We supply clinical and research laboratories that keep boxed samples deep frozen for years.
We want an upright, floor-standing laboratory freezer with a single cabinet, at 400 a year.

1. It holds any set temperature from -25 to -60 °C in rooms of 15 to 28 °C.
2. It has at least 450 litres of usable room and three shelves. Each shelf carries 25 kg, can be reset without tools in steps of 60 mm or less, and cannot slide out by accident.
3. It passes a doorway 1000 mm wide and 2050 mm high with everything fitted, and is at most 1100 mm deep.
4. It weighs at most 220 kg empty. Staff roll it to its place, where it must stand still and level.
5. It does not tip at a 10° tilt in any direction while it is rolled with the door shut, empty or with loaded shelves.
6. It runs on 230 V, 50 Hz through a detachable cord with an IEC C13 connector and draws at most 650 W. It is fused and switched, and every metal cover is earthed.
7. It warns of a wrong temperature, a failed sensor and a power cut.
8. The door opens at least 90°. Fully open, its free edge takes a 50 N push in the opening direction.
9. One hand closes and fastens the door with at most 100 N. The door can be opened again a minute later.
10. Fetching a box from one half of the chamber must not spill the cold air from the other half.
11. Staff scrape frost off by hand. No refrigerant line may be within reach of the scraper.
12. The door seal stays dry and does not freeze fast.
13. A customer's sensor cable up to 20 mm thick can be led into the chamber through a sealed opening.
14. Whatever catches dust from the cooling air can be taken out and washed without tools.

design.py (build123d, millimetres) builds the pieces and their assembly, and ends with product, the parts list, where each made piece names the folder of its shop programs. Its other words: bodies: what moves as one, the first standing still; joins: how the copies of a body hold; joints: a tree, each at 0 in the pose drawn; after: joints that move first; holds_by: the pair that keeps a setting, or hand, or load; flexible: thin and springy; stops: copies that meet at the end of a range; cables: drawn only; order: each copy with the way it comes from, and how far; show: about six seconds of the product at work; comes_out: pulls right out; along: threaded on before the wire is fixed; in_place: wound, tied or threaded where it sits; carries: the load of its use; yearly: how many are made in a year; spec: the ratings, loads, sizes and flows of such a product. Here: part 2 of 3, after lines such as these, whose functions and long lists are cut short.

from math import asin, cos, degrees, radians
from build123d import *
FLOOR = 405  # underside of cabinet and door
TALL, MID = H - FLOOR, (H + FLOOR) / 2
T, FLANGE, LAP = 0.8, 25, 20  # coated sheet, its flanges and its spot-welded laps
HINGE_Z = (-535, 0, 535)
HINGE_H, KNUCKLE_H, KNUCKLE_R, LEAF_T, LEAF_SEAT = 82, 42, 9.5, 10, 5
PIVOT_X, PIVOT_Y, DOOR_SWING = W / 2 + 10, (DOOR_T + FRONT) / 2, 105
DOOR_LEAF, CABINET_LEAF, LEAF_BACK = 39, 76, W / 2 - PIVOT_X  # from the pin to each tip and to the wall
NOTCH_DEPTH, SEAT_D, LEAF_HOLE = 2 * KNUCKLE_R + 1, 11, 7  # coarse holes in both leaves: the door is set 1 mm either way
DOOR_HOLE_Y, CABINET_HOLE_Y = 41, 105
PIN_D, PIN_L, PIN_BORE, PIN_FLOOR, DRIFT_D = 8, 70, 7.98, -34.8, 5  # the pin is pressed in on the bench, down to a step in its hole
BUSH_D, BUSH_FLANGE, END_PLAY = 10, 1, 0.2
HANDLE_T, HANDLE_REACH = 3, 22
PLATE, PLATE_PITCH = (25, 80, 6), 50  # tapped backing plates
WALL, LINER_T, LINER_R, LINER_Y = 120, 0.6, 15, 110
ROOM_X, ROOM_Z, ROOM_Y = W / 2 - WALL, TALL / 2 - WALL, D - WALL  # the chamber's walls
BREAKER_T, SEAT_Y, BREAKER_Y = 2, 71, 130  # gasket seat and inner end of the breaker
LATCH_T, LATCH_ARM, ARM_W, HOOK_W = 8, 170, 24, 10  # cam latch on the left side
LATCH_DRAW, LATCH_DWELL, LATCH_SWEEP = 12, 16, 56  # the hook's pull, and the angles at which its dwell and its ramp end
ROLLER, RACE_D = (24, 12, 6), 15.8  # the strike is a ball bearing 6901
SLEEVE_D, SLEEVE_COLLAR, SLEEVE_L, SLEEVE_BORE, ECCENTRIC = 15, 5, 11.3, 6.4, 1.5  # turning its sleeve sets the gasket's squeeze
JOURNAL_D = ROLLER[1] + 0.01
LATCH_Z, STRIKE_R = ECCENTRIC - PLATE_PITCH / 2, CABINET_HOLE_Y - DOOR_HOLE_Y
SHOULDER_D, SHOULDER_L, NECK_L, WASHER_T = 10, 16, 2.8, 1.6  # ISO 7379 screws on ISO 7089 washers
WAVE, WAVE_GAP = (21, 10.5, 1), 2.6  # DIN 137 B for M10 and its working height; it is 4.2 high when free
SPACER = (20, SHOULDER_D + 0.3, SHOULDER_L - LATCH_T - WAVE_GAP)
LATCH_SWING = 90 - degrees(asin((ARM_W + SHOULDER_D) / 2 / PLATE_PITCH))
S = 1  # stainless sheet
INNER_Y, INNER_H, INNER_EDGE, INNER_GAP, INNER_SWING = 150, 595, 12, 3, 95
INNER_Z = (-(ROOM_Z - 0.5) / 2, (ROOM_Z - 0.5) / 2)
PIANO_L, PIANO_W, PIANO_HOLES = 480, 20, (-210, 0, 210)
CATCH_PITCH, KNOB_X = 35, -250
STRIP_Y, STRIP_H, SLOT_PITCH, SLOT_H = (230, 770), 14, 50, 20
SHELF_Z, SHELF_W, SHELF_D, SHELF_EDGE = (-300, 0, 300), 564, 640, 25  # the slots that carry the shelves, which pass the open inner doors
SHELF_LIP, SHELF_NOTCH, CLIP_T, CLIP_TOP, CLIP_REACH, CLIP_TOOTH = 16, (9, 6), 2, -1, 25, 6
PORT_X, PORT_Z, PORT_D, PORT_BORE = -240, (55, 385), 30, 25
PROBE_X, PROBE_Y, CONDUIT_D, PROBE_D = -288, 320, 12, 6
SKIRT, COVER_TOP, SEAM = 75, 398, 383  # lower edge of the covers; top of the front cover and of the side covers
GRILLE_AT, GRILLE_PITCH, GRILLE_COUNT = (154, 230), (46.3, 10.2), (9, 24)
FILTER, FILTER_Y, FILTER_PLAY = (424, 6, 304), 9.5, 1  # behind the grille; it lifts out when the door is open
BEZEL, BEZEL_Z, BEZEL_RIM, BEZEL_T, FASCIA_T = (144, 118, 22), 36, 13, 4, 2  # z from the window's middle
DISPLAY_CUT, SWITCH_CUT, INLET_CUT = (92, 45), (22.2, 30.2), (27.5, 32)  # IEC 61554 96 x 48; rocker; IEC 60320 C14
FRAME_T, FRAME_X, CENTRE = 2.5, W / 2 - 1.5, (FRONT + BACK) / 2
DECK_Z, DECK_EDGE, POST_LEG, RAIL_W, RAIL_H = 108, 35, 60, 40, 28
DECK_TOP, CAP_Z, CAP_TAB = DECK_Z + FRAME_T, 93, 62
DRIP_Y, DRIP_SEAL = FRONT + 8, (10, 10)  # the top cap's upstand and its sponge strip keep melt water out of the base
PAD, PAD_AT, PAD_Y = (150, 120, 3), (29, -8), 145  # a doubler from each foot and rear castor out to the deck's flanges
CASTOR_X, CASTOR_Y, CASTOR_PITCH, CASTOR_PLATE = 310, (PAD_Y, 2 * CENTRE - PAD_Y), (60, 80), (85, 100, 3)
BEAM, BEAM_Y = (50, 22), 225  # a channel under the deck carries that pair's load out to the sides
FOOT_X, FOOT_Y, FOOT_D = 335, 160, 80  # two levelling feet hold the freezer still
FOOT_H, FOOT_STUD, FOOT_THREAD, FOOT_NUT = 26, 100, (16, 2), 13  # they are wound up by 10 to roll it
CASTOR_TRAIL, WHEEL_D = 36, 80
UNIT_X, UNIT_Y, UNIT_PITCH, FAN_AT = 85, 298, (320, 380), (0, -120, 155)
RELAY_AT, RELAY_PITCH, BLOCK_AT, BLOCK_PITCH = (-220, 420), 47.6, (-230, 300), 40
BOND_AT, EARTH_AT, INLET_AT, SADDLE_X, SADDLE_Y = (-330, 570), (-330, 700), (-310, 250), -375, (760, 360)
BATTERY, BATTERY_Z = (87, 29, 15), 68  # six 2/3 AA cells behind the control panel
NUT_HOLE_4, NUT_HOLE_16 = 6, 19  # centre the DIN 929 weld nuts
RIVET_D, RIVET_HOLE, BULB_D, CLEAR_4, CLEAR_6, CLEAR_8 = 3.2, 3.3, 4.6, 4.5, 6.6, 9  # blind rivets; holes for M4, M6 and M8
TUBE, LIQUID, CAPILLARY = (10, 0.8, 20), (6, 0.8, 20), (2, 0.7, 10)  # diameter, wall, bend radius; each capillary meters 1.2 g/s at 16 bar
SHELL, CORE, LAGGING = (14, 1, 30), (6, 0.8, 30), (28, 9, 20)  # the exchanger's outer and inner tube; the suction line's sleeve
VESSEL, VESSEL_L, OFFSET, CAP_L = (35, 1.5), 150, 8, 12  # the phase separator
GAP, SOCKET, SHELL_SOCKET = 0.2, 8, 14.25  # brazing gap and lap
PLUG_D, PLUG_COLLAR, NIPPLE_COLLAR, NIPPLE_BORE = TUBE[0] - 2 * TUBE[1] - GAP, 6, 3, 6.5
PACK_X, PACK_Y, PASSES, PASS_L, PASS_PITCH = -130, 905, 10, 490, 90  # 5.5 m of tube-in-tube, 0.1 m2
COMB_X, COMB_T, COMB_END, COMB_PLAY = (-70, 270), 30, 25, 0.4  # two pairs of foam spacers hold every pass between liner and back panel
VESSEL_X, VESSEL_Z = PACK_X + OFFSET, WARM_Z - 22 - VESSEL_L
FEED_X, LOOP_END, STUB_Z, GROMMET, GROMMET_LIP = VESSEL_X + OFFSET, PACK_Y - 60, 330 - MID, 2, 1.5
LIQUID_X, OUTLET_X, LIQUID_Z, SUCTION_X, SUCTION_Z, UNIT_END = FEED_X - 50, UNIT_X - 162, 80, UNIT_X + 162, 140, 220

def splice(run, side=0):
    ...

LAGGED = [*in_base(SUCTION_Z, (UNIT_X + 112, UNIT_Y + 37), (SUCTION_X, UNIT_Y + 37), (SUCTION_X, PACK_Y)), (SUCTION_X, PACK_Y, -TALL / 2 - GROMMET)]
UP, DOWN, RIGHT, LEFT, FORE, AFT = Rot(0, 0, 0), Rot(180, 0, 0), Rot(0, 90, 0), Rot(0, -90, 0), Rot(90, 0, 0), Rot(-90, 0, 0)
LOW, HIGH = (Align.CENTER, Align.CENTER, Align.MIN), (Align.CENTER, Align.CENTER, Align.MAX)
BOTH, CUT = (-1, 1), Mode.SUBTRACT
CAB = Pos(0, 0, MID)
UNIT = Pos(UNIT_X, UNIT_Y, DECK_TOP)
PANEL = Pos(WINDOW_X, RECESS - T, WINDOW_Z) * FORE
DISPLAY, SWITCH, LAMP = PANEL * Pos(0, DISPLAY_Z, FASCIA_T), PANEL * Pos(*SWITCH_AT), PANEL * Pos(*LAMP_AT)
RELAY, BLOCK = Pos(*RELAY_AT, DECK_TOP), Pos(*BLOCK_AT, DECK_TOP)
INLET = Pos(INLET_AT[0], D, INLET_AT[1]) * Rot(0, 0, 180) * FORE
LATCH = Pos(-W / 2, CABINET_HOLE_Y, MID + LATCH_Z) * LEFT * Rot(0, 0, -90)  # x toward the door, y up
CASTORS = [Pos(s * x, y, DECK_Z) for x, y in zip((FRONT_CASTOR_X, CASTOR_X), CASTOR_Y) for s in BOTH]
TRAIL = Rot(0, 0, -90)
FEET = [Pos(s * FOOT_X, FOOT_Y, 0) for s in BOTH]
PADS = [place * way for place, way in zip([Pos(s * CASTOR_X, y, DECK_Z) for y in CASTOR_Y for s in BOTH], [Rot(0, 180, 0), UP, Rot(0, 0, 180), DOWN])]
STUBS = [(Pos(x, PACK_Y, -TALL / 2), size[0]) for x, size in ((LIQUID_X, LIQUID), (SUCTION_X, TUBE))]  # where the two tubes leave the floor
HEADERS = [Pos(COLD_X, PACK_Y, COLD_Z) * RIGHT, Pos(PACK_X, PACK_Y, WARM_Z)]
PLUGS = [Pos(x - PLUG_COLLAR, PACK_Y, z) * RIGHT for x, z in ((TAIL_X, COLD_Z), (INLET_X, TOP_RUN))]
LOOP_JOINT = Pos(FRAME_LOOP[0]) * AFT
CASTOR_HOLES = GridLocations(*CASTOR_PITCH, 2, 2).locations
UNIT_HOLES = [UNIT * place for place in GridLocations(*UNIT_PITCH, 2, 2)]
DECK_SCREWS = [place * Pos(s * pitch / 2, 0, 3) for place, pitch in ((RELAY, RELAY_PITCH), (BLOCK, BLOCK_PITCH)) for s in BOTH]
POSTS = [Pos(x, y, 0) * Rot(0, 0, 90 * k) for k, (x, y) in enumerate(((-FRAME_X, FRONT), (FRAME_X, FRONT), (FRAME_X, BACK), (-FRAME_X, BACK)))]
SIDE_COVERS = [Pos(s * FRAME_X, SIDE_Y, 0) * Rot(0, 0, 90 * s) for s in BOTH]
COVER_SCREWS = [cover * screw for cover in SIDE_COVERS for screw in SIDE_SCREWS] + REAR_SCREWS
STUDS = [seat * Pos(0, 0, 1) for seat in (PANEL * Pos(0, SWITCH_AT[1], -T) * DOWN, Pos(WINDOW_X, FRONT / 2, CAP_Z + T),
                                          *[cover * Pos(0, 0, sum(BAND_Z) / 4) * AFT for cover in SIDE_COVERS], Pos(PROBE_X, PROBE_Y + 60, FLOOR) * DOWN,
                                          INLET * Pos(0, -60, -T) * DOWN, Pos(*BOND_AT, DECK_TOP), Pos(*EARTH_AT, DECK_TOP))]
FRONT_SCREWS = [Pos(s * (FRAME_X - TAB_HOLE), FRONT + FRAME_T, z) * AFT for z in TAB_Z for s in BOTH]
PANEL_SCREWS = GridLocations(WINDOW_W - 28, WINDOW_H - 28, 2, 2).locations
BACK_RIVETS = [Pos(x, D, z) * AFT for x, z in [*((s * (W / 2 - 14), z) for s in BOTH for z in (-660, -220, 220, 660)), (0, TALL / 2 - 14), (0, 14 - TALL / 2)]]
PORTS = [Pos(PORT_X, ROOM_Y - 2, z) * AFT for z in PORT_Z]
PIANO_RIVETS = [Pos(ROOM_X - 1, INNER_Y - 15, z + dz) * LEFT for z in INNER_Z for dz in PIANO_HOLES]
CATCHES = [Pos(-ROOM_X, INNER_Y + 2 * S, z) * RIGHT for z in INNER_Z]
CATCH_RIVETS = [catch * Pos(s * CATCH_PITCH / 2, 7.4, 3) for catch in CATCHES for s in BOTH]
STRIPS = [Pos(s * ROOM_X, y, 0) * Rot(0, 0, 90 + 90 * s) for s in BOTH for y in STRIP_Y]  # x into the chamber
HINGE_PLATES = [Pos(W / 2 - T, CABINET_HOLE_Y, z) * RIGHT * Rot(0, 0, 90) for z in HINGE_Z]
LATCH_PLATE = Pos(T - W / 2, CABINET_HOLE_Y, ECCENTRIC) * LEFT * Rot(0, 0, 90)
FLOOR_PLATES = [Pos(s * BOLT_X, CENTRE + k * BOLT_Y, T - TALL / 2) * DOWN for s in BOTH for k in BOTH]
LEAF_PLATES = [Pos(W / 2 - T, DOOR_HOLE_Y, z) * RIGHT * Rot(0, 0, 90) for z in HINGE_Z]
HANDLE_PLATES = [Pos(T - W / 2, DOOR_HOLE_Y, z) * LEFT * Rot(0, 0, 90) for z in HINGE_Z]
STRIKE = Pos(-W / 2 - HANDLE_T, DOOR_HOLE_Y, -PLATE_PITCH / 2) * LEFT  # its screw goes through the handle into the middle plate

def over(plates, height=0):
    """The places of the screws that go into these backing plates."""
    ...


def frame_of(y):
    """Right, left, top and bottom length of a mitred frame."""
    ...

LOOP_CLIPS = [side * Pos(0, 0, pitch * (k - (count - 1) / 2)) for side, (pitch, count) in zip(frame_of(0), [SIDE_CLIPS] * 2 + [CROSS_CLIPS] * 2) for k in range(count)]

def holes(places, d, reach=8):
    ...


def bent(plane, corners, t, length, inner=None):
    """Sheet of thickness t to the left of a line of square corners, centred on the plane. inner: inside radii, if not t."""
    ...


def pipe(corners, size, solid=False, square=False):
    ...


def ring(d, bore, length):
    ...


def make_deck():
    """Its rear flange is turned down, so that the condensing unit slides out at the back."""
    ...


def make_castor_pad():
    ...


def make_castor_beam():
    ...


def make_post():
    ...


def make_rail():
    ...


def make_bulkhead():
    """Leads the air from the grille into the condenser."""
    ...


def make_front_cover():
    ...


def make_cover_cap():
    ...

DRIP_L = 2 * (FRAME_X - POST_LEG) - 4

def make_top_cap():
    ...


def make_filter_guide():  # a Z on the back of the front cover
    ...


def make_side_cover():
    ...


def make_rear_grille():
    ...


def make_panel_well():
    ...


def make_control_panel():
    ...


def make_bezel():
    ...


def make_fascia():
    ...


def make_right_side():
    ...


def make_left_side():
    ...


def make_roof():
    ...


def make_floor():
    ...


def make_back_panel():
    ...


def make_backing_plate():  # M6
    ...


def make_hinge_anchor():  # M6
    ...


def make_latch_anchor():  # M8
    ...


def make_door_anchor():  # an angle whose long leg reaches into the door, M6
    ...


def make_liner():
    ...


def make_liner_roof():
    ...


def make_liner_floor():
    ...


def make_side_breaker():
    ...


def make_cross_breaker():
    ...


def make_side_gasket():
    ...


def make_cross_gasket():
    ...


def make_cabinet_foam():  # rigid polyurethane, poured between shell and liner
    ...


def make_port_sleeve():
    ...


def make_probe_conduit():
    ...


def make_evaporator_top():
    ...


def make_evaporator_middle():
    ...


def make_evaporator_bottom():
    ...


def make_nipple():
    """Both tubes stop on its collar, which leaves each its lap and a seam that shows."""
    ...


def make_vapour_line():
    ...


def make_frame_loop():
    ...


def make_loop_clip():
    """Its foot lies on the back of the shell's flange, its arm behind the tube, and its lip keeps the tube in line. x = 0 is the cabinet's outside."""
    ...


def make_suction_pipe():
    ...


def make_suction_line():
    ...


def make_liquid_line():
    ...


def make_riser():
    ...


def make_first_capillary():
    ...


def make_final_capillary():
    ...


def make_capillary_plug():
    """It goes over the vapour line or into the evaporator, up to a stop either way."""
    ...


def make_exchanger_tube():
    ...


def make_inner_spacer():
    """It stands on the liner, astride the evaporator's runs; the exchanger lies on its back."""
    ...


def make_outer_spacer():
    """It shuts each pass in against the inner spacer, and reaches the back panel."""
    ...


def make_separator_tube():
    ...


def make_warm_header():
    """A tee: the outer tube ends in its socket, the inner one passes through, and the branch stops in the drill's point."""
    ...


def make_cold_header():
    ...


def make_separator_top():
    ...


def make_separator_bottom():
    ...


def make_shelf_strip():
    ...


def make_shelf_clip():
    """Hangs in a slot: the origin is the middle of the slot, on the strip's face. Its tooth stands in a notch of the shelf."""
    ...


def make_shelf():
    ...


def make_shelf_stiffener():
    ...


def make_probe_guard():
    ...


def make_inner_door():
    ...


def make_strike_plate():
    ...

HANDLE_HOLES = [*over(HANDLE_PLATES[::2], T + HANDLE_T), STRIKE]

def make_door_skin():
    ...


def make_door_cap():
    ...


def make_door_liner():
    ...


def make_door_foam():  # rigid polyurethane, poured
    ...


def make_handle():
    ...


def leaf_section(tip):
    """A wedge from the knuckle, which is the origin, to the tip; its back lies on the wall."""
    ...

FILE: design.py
def leaf(tip, hole_y, notches, notch_h, bore, floor):
    with BuildPart() as part:
        extrude(leaf_section(tip), amount=HINGE_H / 2, both=True)
        with Locations(*[(0, 0, z) for z in notches]):
            Box(4 * KNUCKLE_R, 2 * (NOTCH_DEPTH - KNUCKLE_R), notch_h, mode=CUT)
        Hole(DRIFT_D / 2)
        with Locations((0, 0, floor)):
            Cylinder(bore / 2, HINGE_H, align=LOW, mode=CUT)
            Cone(0, bore / 2, 0.3 * bore, align=HIGH, mode=CUT)  # the drill's point
        seats = [Pos(LEAF_BACK + LEAF_SEAT, hole_y - PIVOT_Y, s * PLATE_PITCH / 2) * RIGHT for s in BOTH]
        holes(seats, LEAF_HOLE)
        with Locations(*seats):
            Cylinder(SEAT_D / 2, 2 * LEAF_T, align=LOW, mode=CUT)
    return part.part


DOOR_KNUCKLE = KNUCKLE_H - 2 * (BUSH_FLANGE + END_PLAY)


def make_cabinet_leaf():
    return leaf(CABINET_LEAF, CABINET_HOLE_Y, [0], KNUCKLE_H, PIN_BORE, PIN_FLOOR)


def make_door_leaf():
    return leaf(-DOOR_LEAF, DOOR_HOLE_Y, [-HINGE_H / 2, HINGE_H / 2], HINGE_H - DOOR_KNUCKLE, BUSH_D, -HINGE_H / 2)


def make_latch_lever():
    """Its hook comes up round the roller: a ramp draws the door in, and ends in a dwell about the pivot, where the gasket cannot turn it back."""
    slot = ROLLER[0] + 0.1
    hook = STRIKE_R + (slot + HOOK_W) / 2
    with BuildLine() as track:
        dwell = CenterArc((0, 0), hook, 0, LATCH_DWELL)
        TangentArc(dwell @ 1, Vector(hook + LATCH_DRAW, 0).rotate(Axis.Z, LATCH_SWEEP), tangent=dwell % 1)
    with BuildPart() as lever:
        with BuildSketch():
            Circle(ARM_W / 2)
            with Locations((STRIKE_R, 0)):
                Circle(slot / 2 + HOOK_W)
            make_hull()
            with Locations((-LATCH_ARM / 2, 0)):
                SlotCenterToCenter(LATCH_ARM, ARM_W)
            for r in (STRIKE_R, STRIKE_R - 3):  # the roller's way, and room behind it
                SlotArc(Edge.make_circle(r, start_angle=0, end_angle=LATCH_SWEEP), slot, mode=CUT)
            for arc in track.edges():
                SlotArc(arc, HOOK_W)
        extrude(amount=LATCH_T)
        fillet(lever.edges().filter_by(Axis.Z).sort_by_distance((STRIKE_R / 2, ARM_W, 0))[0], 4)  # the slot's mouth
        holes([(0, 0)], SHOULDER_D + 0.3)
        holes([(-LATCH_ARM, 0)], CLEAR_6)
    return lever.part


def make_strike_sleeve():
    with BuildPart() as sleeve:
        Cylinder(SLEEVE_D / 2, SLEEVE_COLLAR, align=LOW)
        Cylinder(JOURNAL_D / 2, SLEEVE_L, align=LOW)
        holes([(0, -ECCENTRIC)], SLEEVE_BORE, SLEEVE_L)
    return sleeve.part


def make_latch_spacer():
    return ring(*SPACER)

# Bought parts
def make_screw(d, length, head_d, head_h, kind="pan"):
    with BuildPart() as screw:
        with BuildSketch():
            RegularPolygon(head_d / 2, 6, major_radius=False) if kind == "hex" else Circle(head_d / 2)
        extrude(amount=head_h)
        if kind in ("pan", "button"):
            fillet(screw.edges().group_by(Axis.Z)[-1], (0.85 if kind == "button" else 0.55) * head_h)
        if kind != "hex":
            with BuildSketch(Plane.XY.offset(head_h)):
                if kind == "pan":
                    Rectangle(d, d / 5)
                    Rectangle(d / 5, d)
                else:
                    RegularPolygon((4 if (kind, d) == ("button", 6) else 5) / 2, 6, major_radius=False)
            extrude(amount=-head_h / 2, mode=CUT)
        Cylinder(d / 2, length, align=HIGH)
        chamfer(screw.edges().group_by(Axis.Z)[0], 0.1 * d)
    return screw.part


def make_shoulder_screw(length):
    """ISO 7379, M8; the origin is the shoulder's seat."""
    with BuildPart() as screw:
        with Locations((0, 0, length)):
            add(make_screw(SHOULDER_D - 0.02, length, 16, 7, "cap"))
        Cylinder(6.25 / 2, NECK_L, align=HIGH)
        with Locations((0, 0, -NECK_L)):
            Cylinder(4, 13 - NECK_L, align=HIGH)
    return screw.part


def make_nut(d, flats, height, collar=0):
    with BuildPart() as nut:
        with BuildSketch():
            RegularPolygon(flats / 2, 6, major_radius=False)
        extrude(amount=height)
        if collar:  # holds the nylon insert
            Cylinder(0.47 * flats, collar, align=LOW)
        Hole(d / 2)
    return nut.part


def make_weld_nut(d, flats, height, hole, spigot):
    """DIN 929: its collar stands in the sheet's hole."""
    with BuildPart() as nut:
        add(make_nut(d, flats, height))
        Cylinder(hole / 2 - 0.1, spigot, align=HIGH)
        Hole(d / 2)
    return nut.part


def make_wave_washer():
    """Three waves, at its working height."""
    outside, bore, t = WAVE
    rims = [Edge.make_spline([Vector(d / 2, 0, (WAVE_GAP - t) / 2 * (1 + cos(radians(3 * a)))).rotate(Axis.Z, a) for a in range(0, 360, 10)], periodic=True) for d in (bore, outside)]
    with BuildPart() as washer:
        extrude(Face.make_surface_from_curves(*rims), amount=t, dir=(0, 0, 1))
    return washer.part


def make_grommet(bore):
    with BuildPart() as grommet:
        Cylinder(bore / 2 + GROMMET, T, align=LOW)
        with Locations((0, 0, -GROMMET), (0, 0, T)):
            Cylinder(bore / 2 + GROMMET + GROMMET_LIP, GROMMET, align=LOW)
        Hole(bore / 2)
    return grommet.part


def make_filter():
    """A ribbed frame that stands on z = 0, with a pull on top."""
    w, t, h = FILTER
    with BuildPart() as frame:
        Box(w, t, h, align=LOW)
        with Locations(Pos(0, 0, h / 2) * FORE), GridLocations(51, 71, 8, 4):
            Box(48, 68, t, mode=CUT)
        with Locations((0, 0, h)):
            Box(120, 2, 5, align=LOW)
        with Locations((0, 0, h + 3)):
            Box(120, 2 * t, 2, align=LOW)
    return frame.part


def make_foot():
    with BuildPart() as foot:
        Cylinder(FOOT_D / 2, 8, align=LOW)
        with Locations((0, 0, 8)):
            Cone(FOOT_D / 2, 16, 8, align=LOW)
        with BuildSketch():
            RegularPolygon(12, 6, major_radius=False)
        extrude(amount=FOOT_H)
        Cylinder(FOOT_THREAD[0] / 2, FOOT_H + FOOT_STUD, align=LOW)
        chamfer(foot.edges().group_by(Axis.Z)[-1], 1.2)
    return foot.part


def make_rivet(grip):
    """A blind rivet, as set."""
    with BuildPart() as rivet:
        Cone(3.35, 2, 1.3, align=LOW)
        Cylinder(RIVET_D / 2, grip, align=HIGH)
        with Locations((0, 0, -grip)):
            Cone(RIVET_D / 2, BULB_D / 2, 4, align=HIGH)
    return rivet.part


def make_bung():
    """Drawn free: the port squeezes its ribs by a fifth."""
    with BuildPart() as bung:
        add(make_flanged(PORT_BORE - 5, 40, 34, 5))
        with Locations(*[(0, 0, -z) for z in (10, 22, 34)]):
            Cylinder(PORT_BORE / 2 + 0.6, 2)
    return bung.part


def make_saddle():
    with BuildPart() as saddle:
        Box(20, 20, 2, align=LOW), Box(14, 8, 16, align=LOW)
        holes([Pos(0, 0, 9) * FORE], 10)
    return saddle.part


def make_flanged(d, length, flange_d, flange_t, bore=0):
    """A shank below z = 0 and a flange above: bush, bung, valve, stud or lamp."""
    with BuildPart() as part:
        Cylinder(d / 2, length, align=HIGH)
        Cylinder(flange_d / 2, flange_t, align=LOW)
        if bore:
            Hole(bore / 2)
    return part.part


def make_knob():
    with BuildPart() as knob:
        with Locations((0, 0, 10)):
            Sphere(12.5)
        split(bisect_by=Plane.XY)
        Cylinder(3, 9, align=LOW, mode=CUT)
    return knob.part


def make_castor_plate():
    with BuildPart() as plate:
        Box(*CASTOR_PLATE, align=HIGH)
        fillet(plate.edges().filter_by(Axis.Z), 7)
        holes(CASTOR_HOLES, CLEAR_8)
        Cylinder(28, 7.5, align=HIGH)  # upper race
        Cylinder(6, 18, align=HIGH)  # king pin
        with Locations((0, 0, -15.7)):
            Cylinder(9, 3, align=HIGH)
    return plate.part


AXLE = Pos(-CASTOR_TRAIL, 0, WHEEL_D / 2 - DECK_Z) * FORE


def make_castor_fork():
    with BuildPart() as fork:
        with BuildSketch(Plane.XZ):
            Polygon((-32, -13), (-50, -70), (-44, -79), (-30, -79), (32, -23), (32, -13), align=None)
        extrude(amount=22.5, both=True)
        with Locations((0, 0, -15.5)):
            Box(120, 40, 80, align=HIGH, mode=CUT)
        with Locations((0, 0, -7.6)):
            Cylinder(32, 5.4, align=HIGH)  # lower race
        Hole(6.1)
        with Locations(AXLE):
            Cylinder(5, 50)
    return fork.part


def make_castor_wheel():
    with BuildPart() as wheel:
        with Locations(AXLE):
            Cylinder(WHEEL_D / 2, 30)
            fillet(wheel.edges().filter_by(GeomType.CIRCLE), 5)
            Cylinder(11, 39.6)
            Hole(5.1)
    return wheel.part


def make_unit_condenser():
    """Tray, finned coil, shroud and fan motor of the condensing unit; the air enters at -y."""
    with BuildPart() as frame:
        add(bent(Plane.XZ, [(-175, 0), (-143, 0), (-143, 18), (143, 18), (143, 0), (175, 0)], 2, 2 * UNIT_END))
        holes(GridLocations(*UNIT_PITCH, 2, 2).locations, 8.5)
        with Locations((0, 40 - UNIT_END, 20)):
            Box(270, 80, 270, align=LOW)
        with Locations((0, 30 - UNIT_END, FAN_AT[2])), GridLocations(10, 0, 26, 1):
            Box(6, 60, 260, mode=CUT)
        with Locations(Pos(*FAN_AT) * FORE):
            Cylinder(121, 42)
            Cylinder(119, 100, mode=CUT)
            Cylinder(3, 40)
            with Locations((0, 0, -19.5)):
                Box(240, 14, 3), Box(14, 240, 3)
                Cylinder(38, 42, align=HIGH)
                for d in range(90, 230, 18):  # guard
                    add(ring(d + 4, d, 1.5))
    return frame.part


def make_unit_fan():
    with BuildPart() as fan:
        with PolarLocations(0, 5), Locations(Pos(64, 0, 0) * Rot(32, 0, 0)):
            Box(96, 46, 1.5)
        Cylinder(24, 22)
        Hole(3.1)
    return fan.part


def make_unit_compressor():
    with BuildPart() as compressor:
        with BuildSketch(Plane((0, 37, 36))):
            Ellipse(110, 85)
        extrude(amount=200)
        fillet(compressor.edges().filter_by(GeomType.ELLIPSE), 30)
        with Locations((0, 37, 20)):
            with GridLocations(188, 138, 2, 2):
                Cylinder(10, 15, align=LOW)  # rubber feet
            with Locations((0, 0, 15)):
                Box(210, 160, 3)
        with Locations((0, 128, 160)):
            Box(62, 40, 56)  # terminals, start relay and motor protector
        with Locations((-115, -72, 20)):
            Cylinder(25, 180, align=LOW)  # oil separator
    return compressor.part


def make_unit_pipes():
    left, right, small = OUTLET_X - UNIT_X, SUCTION_X - UNIT_X, (6, 1, 12)
    with BuildPart() as pipes:
        add(pipe([(-110, 37, 130), (left, 37, 130), (left, -72, 130), (-140, -72, 130)], small))  # hot gas to the oil separator
        add(pipe([(-115, -72, 200), (-115, -72, 230), (left, -72, 230), (left, -190, 230), (-135, -190, 230)], small))  # and on to the condenser
        add(pipe([(-135, -190, LIQUID_Z), (left, -190, LIQUID_Z), (left, UNIT_END - SOCKET, LIQUID_Z)], small))
        add(pipe([(110, 37, SUCTION_Z), (right, 37, SUCTION_Z), (right, UNIT_END - SOCKET, SUCTION_Z)], TUBE))
        with Locations(Pos(left, 60, LIQUID_Z) * AFT):
            add(ring(20, 4, 90))  # filter drier
        for x, z, d in ((left, LIQUID_Z, LIQUID[0]), (right, SUCTION_Z, TUBE[0])):
            with Locations(Pos(x, UNIT_END, z) * FORE):  # swaged ends
                add(ring(d + 2, d + GAP, SOCKET))
                with Locations((0, 0, SOCKET)):
                    add(ring(d + 2, d - 1, 2))
    return pipes.part


def make_piano_leaf(on_wall):
    """Drawn in the corner that it sits in, with its pin on the z axis."""
    with BuildPart() as half:
        with Locations((2.5, -PIANO_W / 2, 0) if on_wall else (-PIANO_W / 2, 2.5, 0)):
            Box(*((1, PIANO_W) if on_wall else (PIANO_W, 1)), PIANO_L)
        Cylinder(3, PIANO_L)
        with Locations(*[(0, 0, z * PIANO_L / 8) for z in ((-2.5, -0.5, 1.5, 3.5) if on_wall else (-3.5, -1.5, 0.5, 2.5))]):
            Box(6.6, 6.6, PIANO_L / 8 + 0.2, mode=CUT)
        if on_wall:
            Cylinder(1.5, PIANO_L)
            holes([Pos(0, INNER_GAP - 15, z) * RIGHT for z in PIANO_HOLES], RIVET_HOLE)
        else:
            Hole(1.55)
    return half.part


def make_magnetic_catch():
    with BuildPart() as catch:
        with Locations((0, 7.4, 0)):
            Box(46, 13.2, 3, align=LOW), Box(24, 13.2, 13, align=LOW)
        with Locations((0, 1, 6.5)):
            Box(20, 2, 9)  # poles
        holes([(s * CATCH_PITCH / 2, 7.4) for s in BOTH], 3.5)
    return catch.part


def make_controller():
    with BuildPart() as case:
        Box(96, 48, 8, align=LOW)
        chamfer(case.edges().group_by(Axis.Z)[-1], 1.5)
        with Locations((0, 6, 8)):
            Box(82, 30, 1.2, mode=CUT)  # window
        with Locations((0, -17, 8)), GridLocations(20, 0, 4, 1):
            Box(8, 5, 1.2)  # keys
        Box(91.4, 44.4, 76, align=HIGH)
    return case.part


def make_controller_clip():
    with BuildPart() as clamp:
        with Locations((0, 0, -FASCIA_T - T)):
            Box(98, 51, 10, align=HIGH)
            Box(91.4, 44.4, 10, align=HIGH, mode=CUT)
    return clamp.part


def make_controller_digits():
    with BuildPart() as digits:
        with BuildSketch(Plane.XY.offset(7.4)), Locations((0, 6)):
            with GridLocations(16, 9, 4, 3):
                Rectangle(6.5, 2)
            with GridLocations(9, 0, 2, 1), GridLocations(16, 10, 4, 2):
                Rectangle(2, 9)
        extrude(amount=0.2)
    return digits.part


CONTROLLER_TERMINALS = [(x, y, -76) for x in (-40, 40) for y in (-15, -5, 5, 15)] + [(x, 15, -76) for x in (-5, 5)]
RELAY_TERMINALS = [(x, y, 20) for x in (-24, 24) for y in (-13, 13)]
BLOCK_TERMINALS = [(x, 0, 10) for x in (-6, 6)]
SWITCH_TABS = [(x, y, -17) for y in (0, 10) for x in (-5.5, 5.5)]
INLET_TABS = [(-7, 3, -24), (7, 3, -24), (0, 7, -24)]


def make_terminals(places, size):
    with BuildPart() as terminals:
        with Locations(*places):
            Box(*size, align=HIGH if places[0][2] < 0 else LOW)
    return terminals.part


def make_terminal_base(size, pitch):
    """The body of the relay or of the terminal block, with a screw at each end."""
    with BuildPart() as body:
        Box(*size, align=LOW)
        with Locations(*[(s * (pitch / 2 + 5), 0, 3) for s in BOTH]):
            Box(20, 10, size[2], align=LOW, mode=CUT)
        holes([(s * pitch / 2, 0) for s in BOTH], CLEAR_4)
    return body.part


def make_snap_housing(rim, cut, depth, tabs):
    """Rim, body, barbs and tabs of the switch or of the inlet."""
    with BuildPart() as housing:
        Box(*rim, align=LOW)
        fillet(housing.edges().filter_by(Axis.Z), 1.5)
        Box(cut[0] - 0.3, cut[1] - 0.3, depth, align=HIGH)
        with BuildSketch(Plane.XZ):
            Polygon((-cut[0] / 2 - 0.6, -T), (1 - cut[0] / 2, -9), (cut[0] / 2 - 1, -9), (cut[0] / 2 + 0.6, -T), align=None)
        extrude(amount=4, both=True)
        add(make_terminals(tabs, (0.8, 6.3, 8)))
    return housing.part


def make_switch():
    with BuildPart() as switch:
        add(make_snap_housing((25, 32, 2.2), SWITCH_CUT, 17, SWITCH_TABS))
        Box(20.5, 28, 12, mode=CUT)
        holes([Pos(0, 0, 1.1) * RIGHT], 1.3, 10.8)
    return switch.part


def make_rocker():
    with BuildPart() as rocker:
        with BuildSketch(Plane.YZ):
            Polygon((-13, -2), (13, -2), (13, 3.5), (0, 1.5), (-13, 3.5), align=None)
        extrude(amount=10.1, both=True)
        Cylinder(0.6, 21.4, rotation=(0, 90, 0))
    return rocker.part


def make_inlet():
    with BuildPart() as inlet:
        add(make_snap_housing((31, 36, 3), INLET_CUT, 24, INLET_TABS))
        with BuildSketch(Plane.XY.offset(3)), Locations((0, 5)):  # takes a C13 connector
            Polygon((-12.3, -8.3), (12.3, -8.3), (12.3, 3.3), (7.3, 8.3), (-7.3, 8.3), (-12.3, 3.3), align=None)
        extrude(amount=-16.5, mode=CUT)
        with Locations(*[(x, y, -6) for x, y, _ in INLET_TABS]):
            Box(2, 4, 15)
        with Locations((0, -10, 3)):
            Box(24, 8, 3)  # fuse drawer
    return inlet.part


def make_earth_tag():
    with BuildPart() as tag:
        add(ring(8.5, 4.3, 0.8))
        with Locations((6, 0, 0)):
            Box(6, 3.4, 0.8, align=LOW)
        with Locations(Pos(8, 0, 2) * RIGHT):
            add(ring(4, 2.4, 10))
    return tag.part


def make_rod(d, length):
    with BuildPart() as rod:
        Cylinder(d / 2, length, align=LOW)
        chamfer(rod.edges().filter_by(GeomType.CIRCLE), 0.4)
    return rod.part


if __name__ == "__main__":
    pan_screw, long_screw, cabinet_bolt = make_screw(4, 8, 8, 3.1), make_screw(4, 12, 8, 3.1), make_screw(6, 10, 10, 4, "hex")
    castor_bolt, unit_bolt, cap_screw = make_screw(8, 20, 13, 5.3, "hex"), make_screw(8, 16, 13, 5.3, "hex"), make_screw(6, 16, 10, 6, "cap")
    handle_screw, knob_screw, shoulder_screw = make_screw(6, 10, 10.5, 3.3, "button"), make_screw(6, 8, 10.5, 3.3, "button"), make_shoulder_screw(SHOULDER_L)
    lock_nut, small_lock_nut, earth_nut, weld_nut = make_nut(8, 13, 6.8, 9.2), make_nut(4, 7, 3.2, 5), make_nut(4, 7, 3.2), make_weld_nut(4, 9, 3.5, NUT_HOLE_4, 0.55)
    rivet, catch_rivet, washer, saddle = make_rivet(2 * T), make_rivet(3 + LINER_T), ring(16, 8.4, WASHER_T), make_saddle()
    pad, post, rail, guide, side_cover = make_castor_pad(), make_post(), make_rail(), make_filter_guide(), make_side_cover()
    castor_plate, fork, wheel = make_castor_plate(), make_castor_fork(), make_castor_wheel()
    foot, foot_nut, coupling = make_foot(), make_weld_nut(FOOT_THREAD[0], 24, FOOT_NUT, NUT_HOLE_16, 1.8), ring(LIQUID[0] + 2, LIQUID[0] + GAP, 2 * SOCKET)
    plate, hinge_anchor, door_anchor, sleeve, capillary_plug = make_backing_plate(), make_hinge_anchor(), make_door_anchor(), make_port_sleeve(), make_capillary_plug()
    side_breaker, cross_breaker, side_gasket, cross_gasket = make_side_breaker(), make_cross_breaker(), make_side_gasket(), make_cross_gasket()
    strip, clip, shelf, stiffener = make_shelf_strip(), make_shelf_clip(), make_shelf(), make_shelf_stiffener()
    inner_door, strike, knob, catch = make_inner_door(), make_strike_plate(), make_knob(), make_magnetic_catch()
    wall_leaf, inner_leaf, door_cap = make_piano_leaf(True), make_piano_leaf(False), make_door_cap()
    cabinet_leaf, door_leaf, pin = make_cabinet_leaf(), make_door_leaf(), make_rod(PIN_D, PIN_L)
    bush, evaporator_middle, nipple = make_flanged(BUSH_D, 9, 15, BUSH_FLANGE, PIN_D + 0.06), make_evaporator_middle(), make_nipple()
    stud, earth_tag, lock_washer = make_flanged(4, 15, 5.5, 1), make_earth_tag(), ring(8, 4.3, 0.5)
    loop_clip, inner_spacer, outer_spacer = make_loop_clip(), make_inner_spacer(), make_outer_spacer()
    hinges = [Pos(PIVOT_X, PIVOT_Y, MID + z) for z in HINGE_Z]
    inner = [Pos(0, INNER_Y, MID + z) for z in INNER_Z]
    shelves = [Pos(0, sum(STRIP_Y) / 2, MID + z + CLIP_TOP) for z in SHELF_Z]
    castor_holes = [castor * hole for castor in CASTORS for hole in CASTOR_HOLES]
    seat = LATCH * Pos(0, 0, WASHER_T)
    lever = seat * Pos(0, 0, SPACER[2])
    roller = LATCH * Pos(STRIKE_R, 0, HANDLE_T + SLEEVE_COLLAR)
    pack = CAB * Pos(0, PACK_Y, 0)
    assembly = Compound(children=[
        Pos() * make_deck(),  # Deck-1
        *[Pos(0, 0, FRAME_T + PAD[2] / 2) * place * pad for place in PADS],  # Castor pad
        Pos(0, BEAM_Y, DECK_Z - BEAM[1]) * make_castor_beam(),  # Castor beam-1
        *[place * post for place in POSTS],  # Post
        *[Pos(s * (FRAME_X - FRAME_T), CENTRE, FLOOR) * Rot(0, 0, 90 - 90 * s) * rail for s in BOTH],  # Rail
        Pos() * make_bulkhead(),  # Bulkhead-1
        *[place * Pos(0, 0, DECK_Z) * DOWN * foot_nut for place in FEET],  # Foot nut
        *[place * foot for place in FEET],  # Levelling foot
        *[place * castor_plate for place in CASTORS],  # Castor plate
        *[place * TRAIL * fork for place in CASTORS],  # Castor fork
        *[place * TRAIL * wheel for place in CASTORS],  # Castor wheel
        *[hole * Pos(0, 0, -CASTOR_PLATE[2]) * DOWN * castor_bolt for hole in castor_holes],  # Castor bolt
        *[hole * Pos(0, 0, FRAME_T + PAD[2] * (hole.position.Y > CENTRE)) * lock_nut for hole in castor_holes],  # Castor nut
        UNIT * make_unit_condenser(),  # Condenser-1
        UNIT * Pos(*FAN_AT) * FORE * make_unit_fan(),  # Fan-1
        UNIT * make_unit_compressor(),  # Compressor-1
        UNIT * make_unit_pipes(),  # Unit pipes-1
        *[hole * Pos(0, 0, 2) * unit_bolt for hole in UNIT_HOLES],  # Unit bolt
        *[hole * Pos(0, 0, -FRAME_T) * DOWN * lock_nut for hole in UNIT_HOLES],  # Unit nut
        RELAY * make_terminal_base((60, 45, 20), RELAY_PITCH),  # Relay-1
        RELAY * make_terminals(RELAY_TERMINALS, (9, 9, 3)),  # Relay terminals-1
        BLOCK * make_terminal_base((50, 22, 10), BLOCK_PITCH),  # Terminal block-1
        BLOCK * make_terminals(BLOCK_TERMINALS, (8, 18, 3)),  # Block terminals-1
        *[place * long_screw for place in DECK_SCREWS],  # Deck screw
        *[place * Pos(0, 0, -3 - FRAME_T) * DOWN * small_lock_nut for place in DECK_SCREWS],  # Deck nut
        *[Pos(SADDLE_X, y, DECK_TOP) * saddle for y in SADDLE_Y],  # Cable saddle

        *[place * DOWN * stud for place in STUDS],  # Earth stud
        *[place * earth_tag for place in STUDS],  # Earth tag
        *[place * Pos(0, 0, 0.8) * lock_washer for place in STUDS],  # Toothed washer
        *[place * Pos(0, 0, 1.3) * earth_nut for place in STUDS],  # Earth nut
        CAB * make_liquid_line(),  # Liquid line-1
        CAB * make_suction_line(),  # Suction line-1
        pack * Pos(LIQUID_X, 0, STUB_Z - SOCKET) * coupling,  # Liquid coupling-1
        CAB * LOOP_JOINT * Pos(0, 0, -SOCKET) * coupling,  # Liquid coupling-2
        pack * Pos(SUCTION_X, 0, STUB_Z - SOCKET) * ring(TUBE[0] + 2, TUBE[0] + GAP, 2 * SOCKET),  # Suction coupling-1
        CAB * pipe(LAGGED, LAGGING),  # Lagging-1
        CAB * make_floor(),  # Floor-1
        CAB * STUBS[0][0] * make_grommet(LIQUID[0]),  # Riser grommet-1
        CAB * STUBS[1][0] * make_grommet(TUBE[0]),  # Suction grommet-1
        CAB * make_right_side(),  # Right side-1
        CAB * make_left_side(),  # Left side-1
        CAB * make_roof(),  # Roof-1
        CAB * make_back_panel(),  # Back panel-1
        *[CAB * place * rivet for place in BACK_RIVETS + PIANO_RIVETS],  # Rivet
        Pos(0, CENTRE, FLOOR) * Cylinder(25, 0.1, align=HIGH),  # Foil patch-1
        *[CAB * place * plate for place in FLOOR_PLATES + HANDLE_PLATES],  # Backing plate
        *[CAB * place * hinge_anchor for place in HINGE_PLATES],  # Hinge anchor
        CAB * LATCH_PLATE * make_latch_anchor(),  # Latch anchor-1
        *[CAB * place * cabinet_bolt for place in over(FLOOR_PLATES, T + FRAME_T)],  # Cabinet bolt
        CAB * make_liner(),  # Liner-1
        CAB * Pos(0, 0, ROOM_Z) * make_liner_roof(),  # Liner roof-1
        CAB * Pos(0, 0, -ROOM_Z) * make_liner_floor(),  # Liner floor-1
        *[CAB * place * side_breaker for place in frame_of(0)[:2]],  # Side breaker
        *[CAB * place * cross_breaker for place in frame_of(0)[2:]],  # Cross breaker
        CAB * make_cabinet_foam(),  # Cabinet foam-1
        *[CAB * place * sleeve for place in PORTS],  # Port sleeve
        CAB * PORTS[0] * Pos(0, 0, WALL + 4) * make_bung(),  # Port bung-1
        CAB * PORTS[1] * Pos(0, 0, WALL + 4) * make_flanged(PORT_BORE - 0.2, 30, 36, 8, 6),  # Relief valve-1
        Pos(PROBE_X, PROBE_Y, FLOOR - 5) * make_probe_conduit(),  # Probe conduit-1
        Pos(PROBE_X, PROBE_Y, FLOOR + WALL - 15) * make_rod(PROBE_D, 80),  # Probe-1
        Pos(-ROOM_X, PROBE_Y, FLOOR + WALL + 45) * make_probe_guard(),  # Probe guard-1
        CAB * make_evaporator_top(),  # Evaporator top-1
        *[CAB * Rot(0, angle, 0) * evaporator_middle for angle in (0, 180)],  # Evaporator middle
        CAB * make_evaporator_bottom(),  # Evaporator bottom-1
        *[CAB * Pos(splice(run)) * RIGHT * Pos(0, 0, -SOCKET - NIPPLE_COLLAR / 2) * nipple for run in (2, 5, 8)],  # Nipple
        CAB * make_vapour_line(),  # Vapour line-1
        CAB * make_suction_pipe(),  # Suction pipe-1
        CAB * make_first_capillary(),  # First capillary-1
        CAB * make_final_capillary(),  # Final capillary-1
        *[CAB * place * capillary_plug for place in PLUGS],  # Capillary plug
        CAB * make_riser(),  # Riser-1
        CAB * make_frame_loop(),  # Frame loop-1
        *[CAB * place * loop_clip for place in LOOP_CLIPS],  # Loop clip
        pack * Pos(VESSEL_X, 0, VESSEL_Z) * make_separator_tube(),  # Separator tube-1
        pack * Pos(VESSEL_X, 0, VESSEL_Z + SOCKET - CAP_L) * make_separator_bottom(),  # Separator bottom-1
        pack * Pos(VESSEL_X, 0, VESSEL_Z + VESSEL_L - SOCKET + CAP_L) * DOWN * make_separator_top(),  # Separator top-1
        CAB * make_exchanger_tube(),  # Exchanger tube-1
        CAB * HEADERS[0] * make_cold_header(),  # Cold header-1
        CAB * HEADERS[1] * make_warm_header(),  # Warm header-1
        *[CAB * Pos(x, 0, 0) * inner_spacer for x in COMB_X],  # Inner spacer
        *[CAB * Pos(x, 0, 0) * outer_spacer for x in COMB_X],  # Outer spacer
        *[CAB * place * strip for place in STRIPS],  # Shelf strip
        *[CAB * place * Pos(STRIP_H, 0, z) * clip for z in SHELF_Z for place in STRIPS],  # Shelf clip
        *[place * shelf for place in shelves],  # Shelf
        *[place * Pos(0, 0, SHELF_EDGE - S) * RIGHT * stiffener for place in shelves],  # Shelf stiffener
        *[place * inner_door for place in inner],  # Inner door
        *[place * Pos(INNER_GAP + 12 - ROOM_X, S, 0) * AFT * Rot(0, 0, 90) * strike for place in inner],  # Strike plate
        *[place * Pos(ROOM_X - INNER_GAP, -INNER_GAP, 0) * wall_leaf for place in inner],  # Piano wall leaf
        *[place * Pos(ROOM_X - INNER_GAP, -INNER_GAP, 0) * inner_leaf for place in inner],  # Piano door leaf
        *[CAB * place * catch for place in CATCHES],  # Magnetic catch
        *[CAB * place * catch_rivet for place in CATCH_RIVETS],  # Catch rivet
        *[place * Pos(KNOB_X, 0, 0) * FORE * knob for place in inner],  # Knob
        lever * Pos(-LATCH_ARM, 0, LATCH_T) * knob,  # Knob-3
        *[place * Pos(KNOB_X, S, 0) * AFT * knob_screw for place in inner],  # Knob screw
        CAB * make_door_skin(),  # Door skin-1
        *[CAB * Rot(0, angle, 0) * Pos(0, 0, -TALL / 2) * door_cap for angle in (0, 180)],  # Door cap
        *[CAB * place * door_anchor for place in LEAF_PLATES],  # Door anchor
        CAB * make_door_liner(),  # Door liner-1
        CAB * make_door_foam(),  # Door foam-1
        *[CAB * place * side_gasket for place in frame_of(SEAT_Y)[:2]],  # Side gasket
        *[CAB * place * cross_gasket for place in frame_of(SEAT_Y)[2:]],  # Cross gasket
        CAB * make_handle(),  # Handle-1
        *[CAB * place * handle_screw for place in HANDLE_HOLES[:-1]],  # Handle screw
        *[place * cabinet_leaf for place in hinges],  # Cabinet leaf
        *[place * door_leaf for place in hinges],  # Door leaf
        *[place * way * Pos(0, 0, DOOR_KNUCKLE / 2) * bush for place in hinges for way in (DOWN, UP)],  # Hinge bush
        *[place * Pos(0, 0, -PIN_L / 2) * pin for place in hinges],  # Hinge pin
        *[CAB * place * cap_screw for place in over(HINGE_PLATES + LEAF_PLATES, T + LEAF_SEAT)],  # Hinge screw
        *[LATCH * Pos(0, y, 0) * washer for y in (0, PLATE_PITCH)],  # Latch washer
        seat * make_latch_spacer(),  # Latch spacer-1
        lever * make_latch_lever(),  # Latch lever-1
        lever * Pos(-LATCH_ARM, 0, 0) * DOWN * make_screw(6, 16, 10.5, 3.3, "button"),  # Lever screw-1
        lever * Pos(0, 0, LATCH_T) * make_wave_washer(),  # Wave washer-1
        seat * shoulder_screw,  # Latch pivot-1
        seat * Pos(0, PLATE_PITCH) * shoulder_screw,  # Latch stop-1
        roller * Pos(0, 0, -SLEEVE_COLLAR) * make_strike_sleeve(),  # Strike sleeve-1
        roller * ring(RACE_D, *ROLLER[1:]),  # Strike ring-1
        roller * ring(ROLLER[0], RACE_D + 0.1, ROLLER[2]),  # Latch strike-1
        CAB * STRIKE * Pos(0, 0, SLEEVE_L) * ring(18, 6.4, WASHER_T),  # Strike washer-1
        CAB * STRIKE * Pos(0, 0, SLEEVE_L + WASHER_T) * make_screw(6, 25, 10, 6, "cap"),  # Strike screw-1
        Pos() * make_front_cover(),  # Front cover-1
        Pos(0, 0, CAP_Z) * make_cover_cap(),  # Cover cap-1
        Pos(0, 0, COVER_TOP) * make_top_cap(),  # Top cap-1
        Pos(0, DRIP_Y - T - DRIP_SEAL[0] / 2, COVER_TOP) * Box(DRIP_L, *DRIP_SEAL, align=LOW),  # Drip seal-1
        *[Pos(GRILLE_AT[0], 0, (CAP_Z + COVER_TOP) / 2) * Rot(0, angle, 0) * Pos(FILTER[0] / 2 + FILTER_PLAY, 0) * guide for angle in (180, 0)],  # Filter guide
        Pos(GRILLE_AT[0], FILTER_Y, CAP_Z + T) * make_filter(),  # Air filter-1
        *[place * pan_screw for place in FRONT_SCREWS],  # Front screw
        *[place * Pos(0, 0, -FRAME_T - T) * DOWN * weld_nut for place in FRONT_SCREWS],  # Front nut
        PANEL * make_panel_well(),  # Panel well-1
        PANEL * make_control_panel(),  # Control panel-1
        *[PANEL * place * pan_screw for place in PANEL_SCREWS],  # Panel screw
        *[PANEL * place * Pos(0, 0, -2 * T) * DOWN * weld_nut for place in PANEL_SCREWS],  # Panel nut
        PANEL * Pos(0, BEZEL_Z) * make_bezel(),  # Bezel-1
        PANEL * Pos(0, BEZEL_Z) * make_fascia(),  # Fascia-1
        DISPLAY * make_controller(),  # Controller-1
        DISPLAY * make_controller_clip(),  # Controller clip-1
        DISPLAY * make_controller_digits(),  # Controller digits-1
        DISPLAY * make_terminals(CONTROLLER_TERMINALS, (7, 6, 3)),  # Controller terminals-1
        PANEL * Pos(0, BATTERY_Z, -T) * Box(*BATTERY, align=HIGH),  # Alarm battery-1
        SWITCH * make_switch(),  # Switch-1
        SWITCH * Pos(0, 0, 1.1) * Rot(-8, 0, 0) * make_rocker(),  # Rocker-1
        LAMP * make_flanged(12, 32, 14, 2),  # Alarm lamp-1
        LAMP * Pos(0, 0, 2) * make_terminals([(0, 0, 0)], (6, 6, 1.5)),  # Lamp lens-1
        LAMP * Pos(0, 0, -T) * DOWN * make_nut(12, 15, 2.5),  # Lamp nut-1
        *[place * side_cover for place in SIDE_COVERS],  # Side cover
        Pos() * make_rear_grille(),  # Rear grille-1
        *[place * pan_screw for place in COVER_SCREWS],  # Cover screw
        *[place * Pos(0, 0, -T - FRAME_T) * DOWN * weld_nut for place in COVER_SCREWS],  # Post nut
        INLET * make_inlet(),  # Inlet-1
    ])

PAINT, STEEL, COPPER = "#e6e3d8 paint", "stainless steel 304", "copper"
UNIT_NAME = "low-temperature condensing unit, 18 cm3, with oil separator, drier, motor protector and pressure cut-out, 230 V 550 W"
CONTROLLER_NAME = "freezer controller 96 x 48, -25 to -60 C, with LED display, Pt100 input, control and alarm relays, buzzer, and a power-failure alarm that runs on an external 7.2 V pack, 230 V 5 W"
SWITCH_NAME = "snap-in mains rocker switch, 2-pole, 250 V 16 A"
RELAY_NAME = "solid-state motor relay, 250 V 25 A, control 230 V"
BLOCK_NAME = "distribution terminal block, 2 poles of 5 clamps, 250 V 15 A"
LAMP_NAME = "alarm lamp, LED, 12 mm, 230 V 1 W"
ROLLER_NAME = "stainless ball bearing 6901-2RS, 12 x 24 x 6"
CASTOR_NAME = "swivel castor, nylon wheel 80, 150 kg"
PIANO_NAME = "stainless piano hinge 40 x 1, pin 3, 480 long, sold undrilled"


def made(material, finish, *names):
    return {name: {"folder": name.lower().replace(" ", "_"), "material": material, "finish": finish} for name in names}


def bought(name, material, finish, grams, **more):
    return {"bought": name, "material": material, "finish": finish, "grams": grams, **more}


def thread(male, d, pitch, start, end):
    return [{"male": male, "d": d, "pitch": pitch, "from": [0, 0, start], "to": [0, 0, end]}]


def copies(name, *numbers):
    return [f"{name}-{n}" for n in numbers]


def upto(name, last, first=1):
    return copies(name, *range(first, last + 1))


def joins(kind, one, *others):
    return [[one, other, kind] for other in others]


def put(names, way=None, travel=60):
    return {"put": [names] if isinstance(names, str) else names, **({"from": way, "travel": travel} if way else {})}


def group(name, steps, way, travel):
    return [{"group": name, "steps": steps}, put("@" + name, way, travel)]


def earthed(numbers, way, travel=30):
    return [put(copies(name, *numbers), way, travel) for name in ("Earth tag", "Toothed washer", "Earth nut")]


def hinge(name, on, moves, at, axis, **more):
    return {"name": name, "type": "hinge", "on": on, "moves": moves, "at": list(at), "axis": axis, **more}


def end(place, spot, way):
    """A cable's end on a part, with the way that it leaves, along the part's z."""
    return (place * Pos(*spot)).position, Plane(place).z_dir * way


def cable(colour, start, stop, *via, d=2.5):
    points = [["cabinet", list(start[0]), list(start[1])], *[["cabinet", list(p), list(way)] for p, way in via], ["cabinet", list(stop[0]), list(-stop[1])]]
    return {"d": d, "finish": colour + " plastic", "through": points}


def saddled(side):
    return [((SADDLE_X + 2 * side, y, DECK_TOP + 9), NY) for y in SADDLE_Y]


X, Y, Z, NX, NY, NZ = [1, 0, 0], [0, 1, 0], [0, 0, 1], [-1, 0, 0], [0, -1, 0], [0, 0, -1]
inlet_n, inlet_l, inlet_e = [end(INLET, (x, y, z - 8), -1) for x, y, z in INLET_TABS]
in_l, in_n, out_l, out_n = [end(SWITCH, (x, y, z - 8), -1) for x, y, z in SWITCH_TABS]
mains_l, mains_n, contact, output, sense_a, sense_b, alarm_in, alarm_out, backup_a, backup_b = [end(DISPLAY, (x, y, z - 3), -1) for x, y, z in CONTROLLER_TERMINALS]

load_in, load_out, coil_l, coil_n = [end(RELAY, (x, y, z + 3), 1) for x, y, z in RELAY_TERMINALS]
live, neutral = [[end(BLOCK, (x, y, z + 3), 1) for y in (-7, -3.5, 0, 3.5, 7)] for x, _, z in BLOCK_TERMINALS]
motor_l, motor_n, motor_e = [end(UNIT * Pos(x, 148, 160) * AFT, (0, 0, 0), 1) for x in (-15, 0, 15)]
lamp_l, lamp_n = [end(LAMP, (x, 0, -32), -1) for x in (-2.4, 2.4)]
panel_e, front_e, left_e, right_e, floor_e, grille_e, bond, earth = [end(place * Pos(18, 0, 2) * RIGHT, (0, 0, 0), 1) for place in STUDS]
battery_a, battery_b = [end(PANEL, (x, BATTERY_Z, -T - BATTERY[2]), -1) for x in (-5, 5)]
probe_a, probe_b = [end(Pos(PROBE_X + x, PROBE_Y, FLOOR + WALL - 15), (0, 0, 0), -1) for x in BOTH]
COIL = ["Evaporator top-1", *upto("Evaporator middle", 2), "Evaporator bottom-1"]
CLIPS_ON = {"Right side-1": upto("Loop clip", 6), "Left side-1": upto("Loop clip", 12, 7), "Roof-1": upto("Loop clip", 15, 13), "Floor-1": upto("Loop clip", 18, 16)}
OPEN = {"latch": LATCH_SWING, "door": DOOR_SWING}
NUT_POSTS, NUT_WAYS = (4, 1, 2, 3, 4, 3), (X, X, NX, NX, NY, NY)  # for each pair of post nuts

product = {
    "name": "Upright laboratory deep freezer",
    "yearly": 400,
    "pieces": {
        **made("mild steel S235", PAINT, "Deck", "Castor pad", "Castor beam", "Post", "Rail"),
        **made("steel DC01", PAINT, "Bulkhead", "Front cover", "Cover cap", "Top cap", "Filter guide", "Side cover", "Rear grille", "Panel well", "Control panel",
               "Floor", "Right side", "Left side", "Roof", "Loop clip", "Back panel", "Door skin", "Door cap"),
        **made("mild steel S235", "zinc steel", "Backing plate"),
        **made(STEEL, STEEL, "Liner", "Liner roof", "Liner floor", "Shelf strip", "Shelf clip", "Shelf", "Shelf stiffener", "Probe guard", "Inner door", "Latch lever"),
        **made("stainless steel 303", "stainless steel", "Strike sleeve"),
        **made("stainless steel 430", "stainless steel", "Strike plate"),
        **made("aluminium 6061-T6", "chrome", "Cabinet leaf", "Door leaf"),
        **made("aluminium 6061-T6", "aluminium", "Hinge anchor", "Latch anchor", "Door anchor"),
        **made("aluminium 6063-T6", PAINT, "Handle"),
        **made("PVC", "light grey plastic", "Side breaker", "Cross breaker", "Port sleeve", "Probe conduit"),
        **made("silicone", "grey rubber", "Side gasket", "Cross gasket"),
        **made("foam", "#e3d49a plastic", "Cabinet foam", "Door foam", "Inner spacer", "Outer spacer"),  # rigid polyurethane of 40 kg/m3, which does not give
        **made("ABS", "white plastic", "Door liner"),
        **made("ABS", "#8b949b plastic", "Bezel"),
        **made("acrylic", "#3b4a58 plastic", "Fascia"),
        **made("acetal (POM)", "black plastic", "Latch spacer"),
        **made(COPPER, COPPER, "Evaporator top", "Evaporator middle", "Evaporator bottom", "Vapour line", "Suction pipe", "Suction line", "Liquid line", "Riser",
               "Frame loop", "Final capillary", "Exchanger tube", "Separator tube",
               "Nipple", "Capillary plug", "Warm header", "Cold header", "Separator top", "Separator bottom"),
        "First capillary": {"folder": "first_capillary", "material": COPPER, "finish": COPPER, "flexible": True},  # its 1.1 m leg is sprung aside by hand to feed the top end in
        **{name: {"bought": "ISO7045 M4x8"} for name in ("Cover screw", "Front screw", "Panel screw")},
        **{name: {"bought": size} for name, size in (
            ("Castor bolt", "ISO4017 M8x20"), ("Castor nut", "ISO7040 M8"), ("Unit bolt", "ISO4017 M8x16"), ("Unit nut", "ISO7040 M8"),
            ("Deck screw", "ISO7045 M4x12"), ("Deck nut", "ISO10511 M4"), ("Earth nut", "ISO4032 M4"),
            ("Handle screw", "ISO7380 M6x10"), ("Strike screw", "ISO4762 M6x25"), ("Latch washer", "ISO7089 M8"))},
        # These screws and the shoulder screws go in with thread-locker, which is not listed as a join
        **{name: {"bought": size} for name, size in (
            ("Cabinet bolt", "ISO4017 M6x10"), ("Hinge screw", "ISO4762 M6x16"), ("Knob screw", "ISO7380 M6x8"), ("Lever screw", "ISO7380 M6x16"))},
        **{name: bought(f"shoulder screw 10 x {SHOULDER_L}, M8, ISO 7379, 12.9", "alloy steel 12.9", "blackened steel", 24, threads=thread(True, 8, 1.25, -NECK_L, -13))
           for name in ("Latch pivot", "Latch stop")},
        "Wave washer": bought("wave spring washer DIN137 B 10.5 x 21 x 1, for M10", "spring steel", "bright steel", 2),
        "Latch strike": bought(ROLLER_NAME, "stainless steel 420, hardened", STEEL, 8),
        "Strike ring": bought(ROLLER_NAME, "stainless steel 420, hardened", STEEL, 3),
        "Strike washer": bought("large washer M6, ISO 7093, 6.4 x 18 x 1.6, stainless", STEEL, STEEL, 3),
        **{name: bought("hexagon weld nut M4, DIN 929, plain steel", "mild steel S235", PAINT, 1.5, threads=thread(False, 4, 0.7, -0.55, 3.5)) for name in ("Front nut", "Panel nut", "Post nut")},
        "Foot nut": bought("hexagon weld nut M16, DIN 929, plain steel", "mild steel S235", PAINT, 30, threads=thread(False, *FOOT_THREAD, -1.8, FOOT_NUT)),
        "Levelling foot": bought("levelling foot M16 x 100, fixed steel base 80 with rubber sole, 800 kg", "zinc steel", "zinc steel", 380,
                                 threads=thread(True, *FOOT_THREAD, FOOT_H, FOOT_H + FOOT_STUD)),
        **{name: bought(f"sealed stainless blind rivet 3.2 x {length}", STEEL, STEEL, 0.7, set=True) for name, length in (("Rivet", 8), ("Catch rivet", 10))},
        "Hinge pin": bought("hardened stainless dowel pin 8 m6 x 70", "stainless steel 420, hardened", STEEL, 27),
        **{f"Castor {part}": bought(CASTOR_NAME, *rest)
           for part, *rest in (("plate", "zinc steel", "zinc steel", 280), ("fork", "zinc steel", "zinc steel", 350), ("wheel", "pa6", "grey plastic", 130))},
        "Condenser": bought(UNIT_NAME, "zinc steel", "black steel", 8350),
        "Fan": bought(UNIT_NAME, "aluminium", "aluminium", 140),
        "Compressor": bought(UNIT_NAME, "mild steel S235", "black steel", 12000),
        "Unit pipes": bought(UNIT_NAME, COPPER, COPPER, 500),
        "Liquid coupling": bought("copper solder coupling 6 mm", COPPER, COPPER, 3),
        "Suction coupling": bought("copper solder coupling 10 mm", COPPER, COPPER, 5),
        "Lagging": bought("slit closed-cell pipe insulation for 10 mm tube, 9 mm wall, 0.75 m", "foam", "black rubber", 25, flexible=True),
        "Riser grommet": bought("rubber grommet for a 10 mm hole, 10 x 6, 0.8 mm panel", "rubber EPDM", "black rubber", 0.7, flexible=True),
        "Suction grommet": bought("rubber grommet for a 14 mm hole, 14 x 10, 0.8 mm panel", "rubber EPDM", "black rubber", 1, flexible=True),
        "Drip seal": bought("self-adhesive closed-cell EPDM sponge strip 10 x 10", "foam", "black rubber", 10),  # drawn free: the floor squeezes it to 7
        "Air filter": bought("washable mesh panel filter, cut to 424 x 304 x 6", "pp", "black plastic", 170),
        "Alarm battery": bought("NiMH battery pack 7.2 V 600 mAh, two leads", "nimh cells in a sleeve", "blue plastic", 85),
        "Relay": bought(RELAY_NAME, "white plastic, potted", "white plastic", 95),
        "Relay terminals": bought(RELAY_NAME, "brass", "nickel", 8),
        "Terminal block": bought(BLOCK_NAME, "pa6", "black plastic", 12),
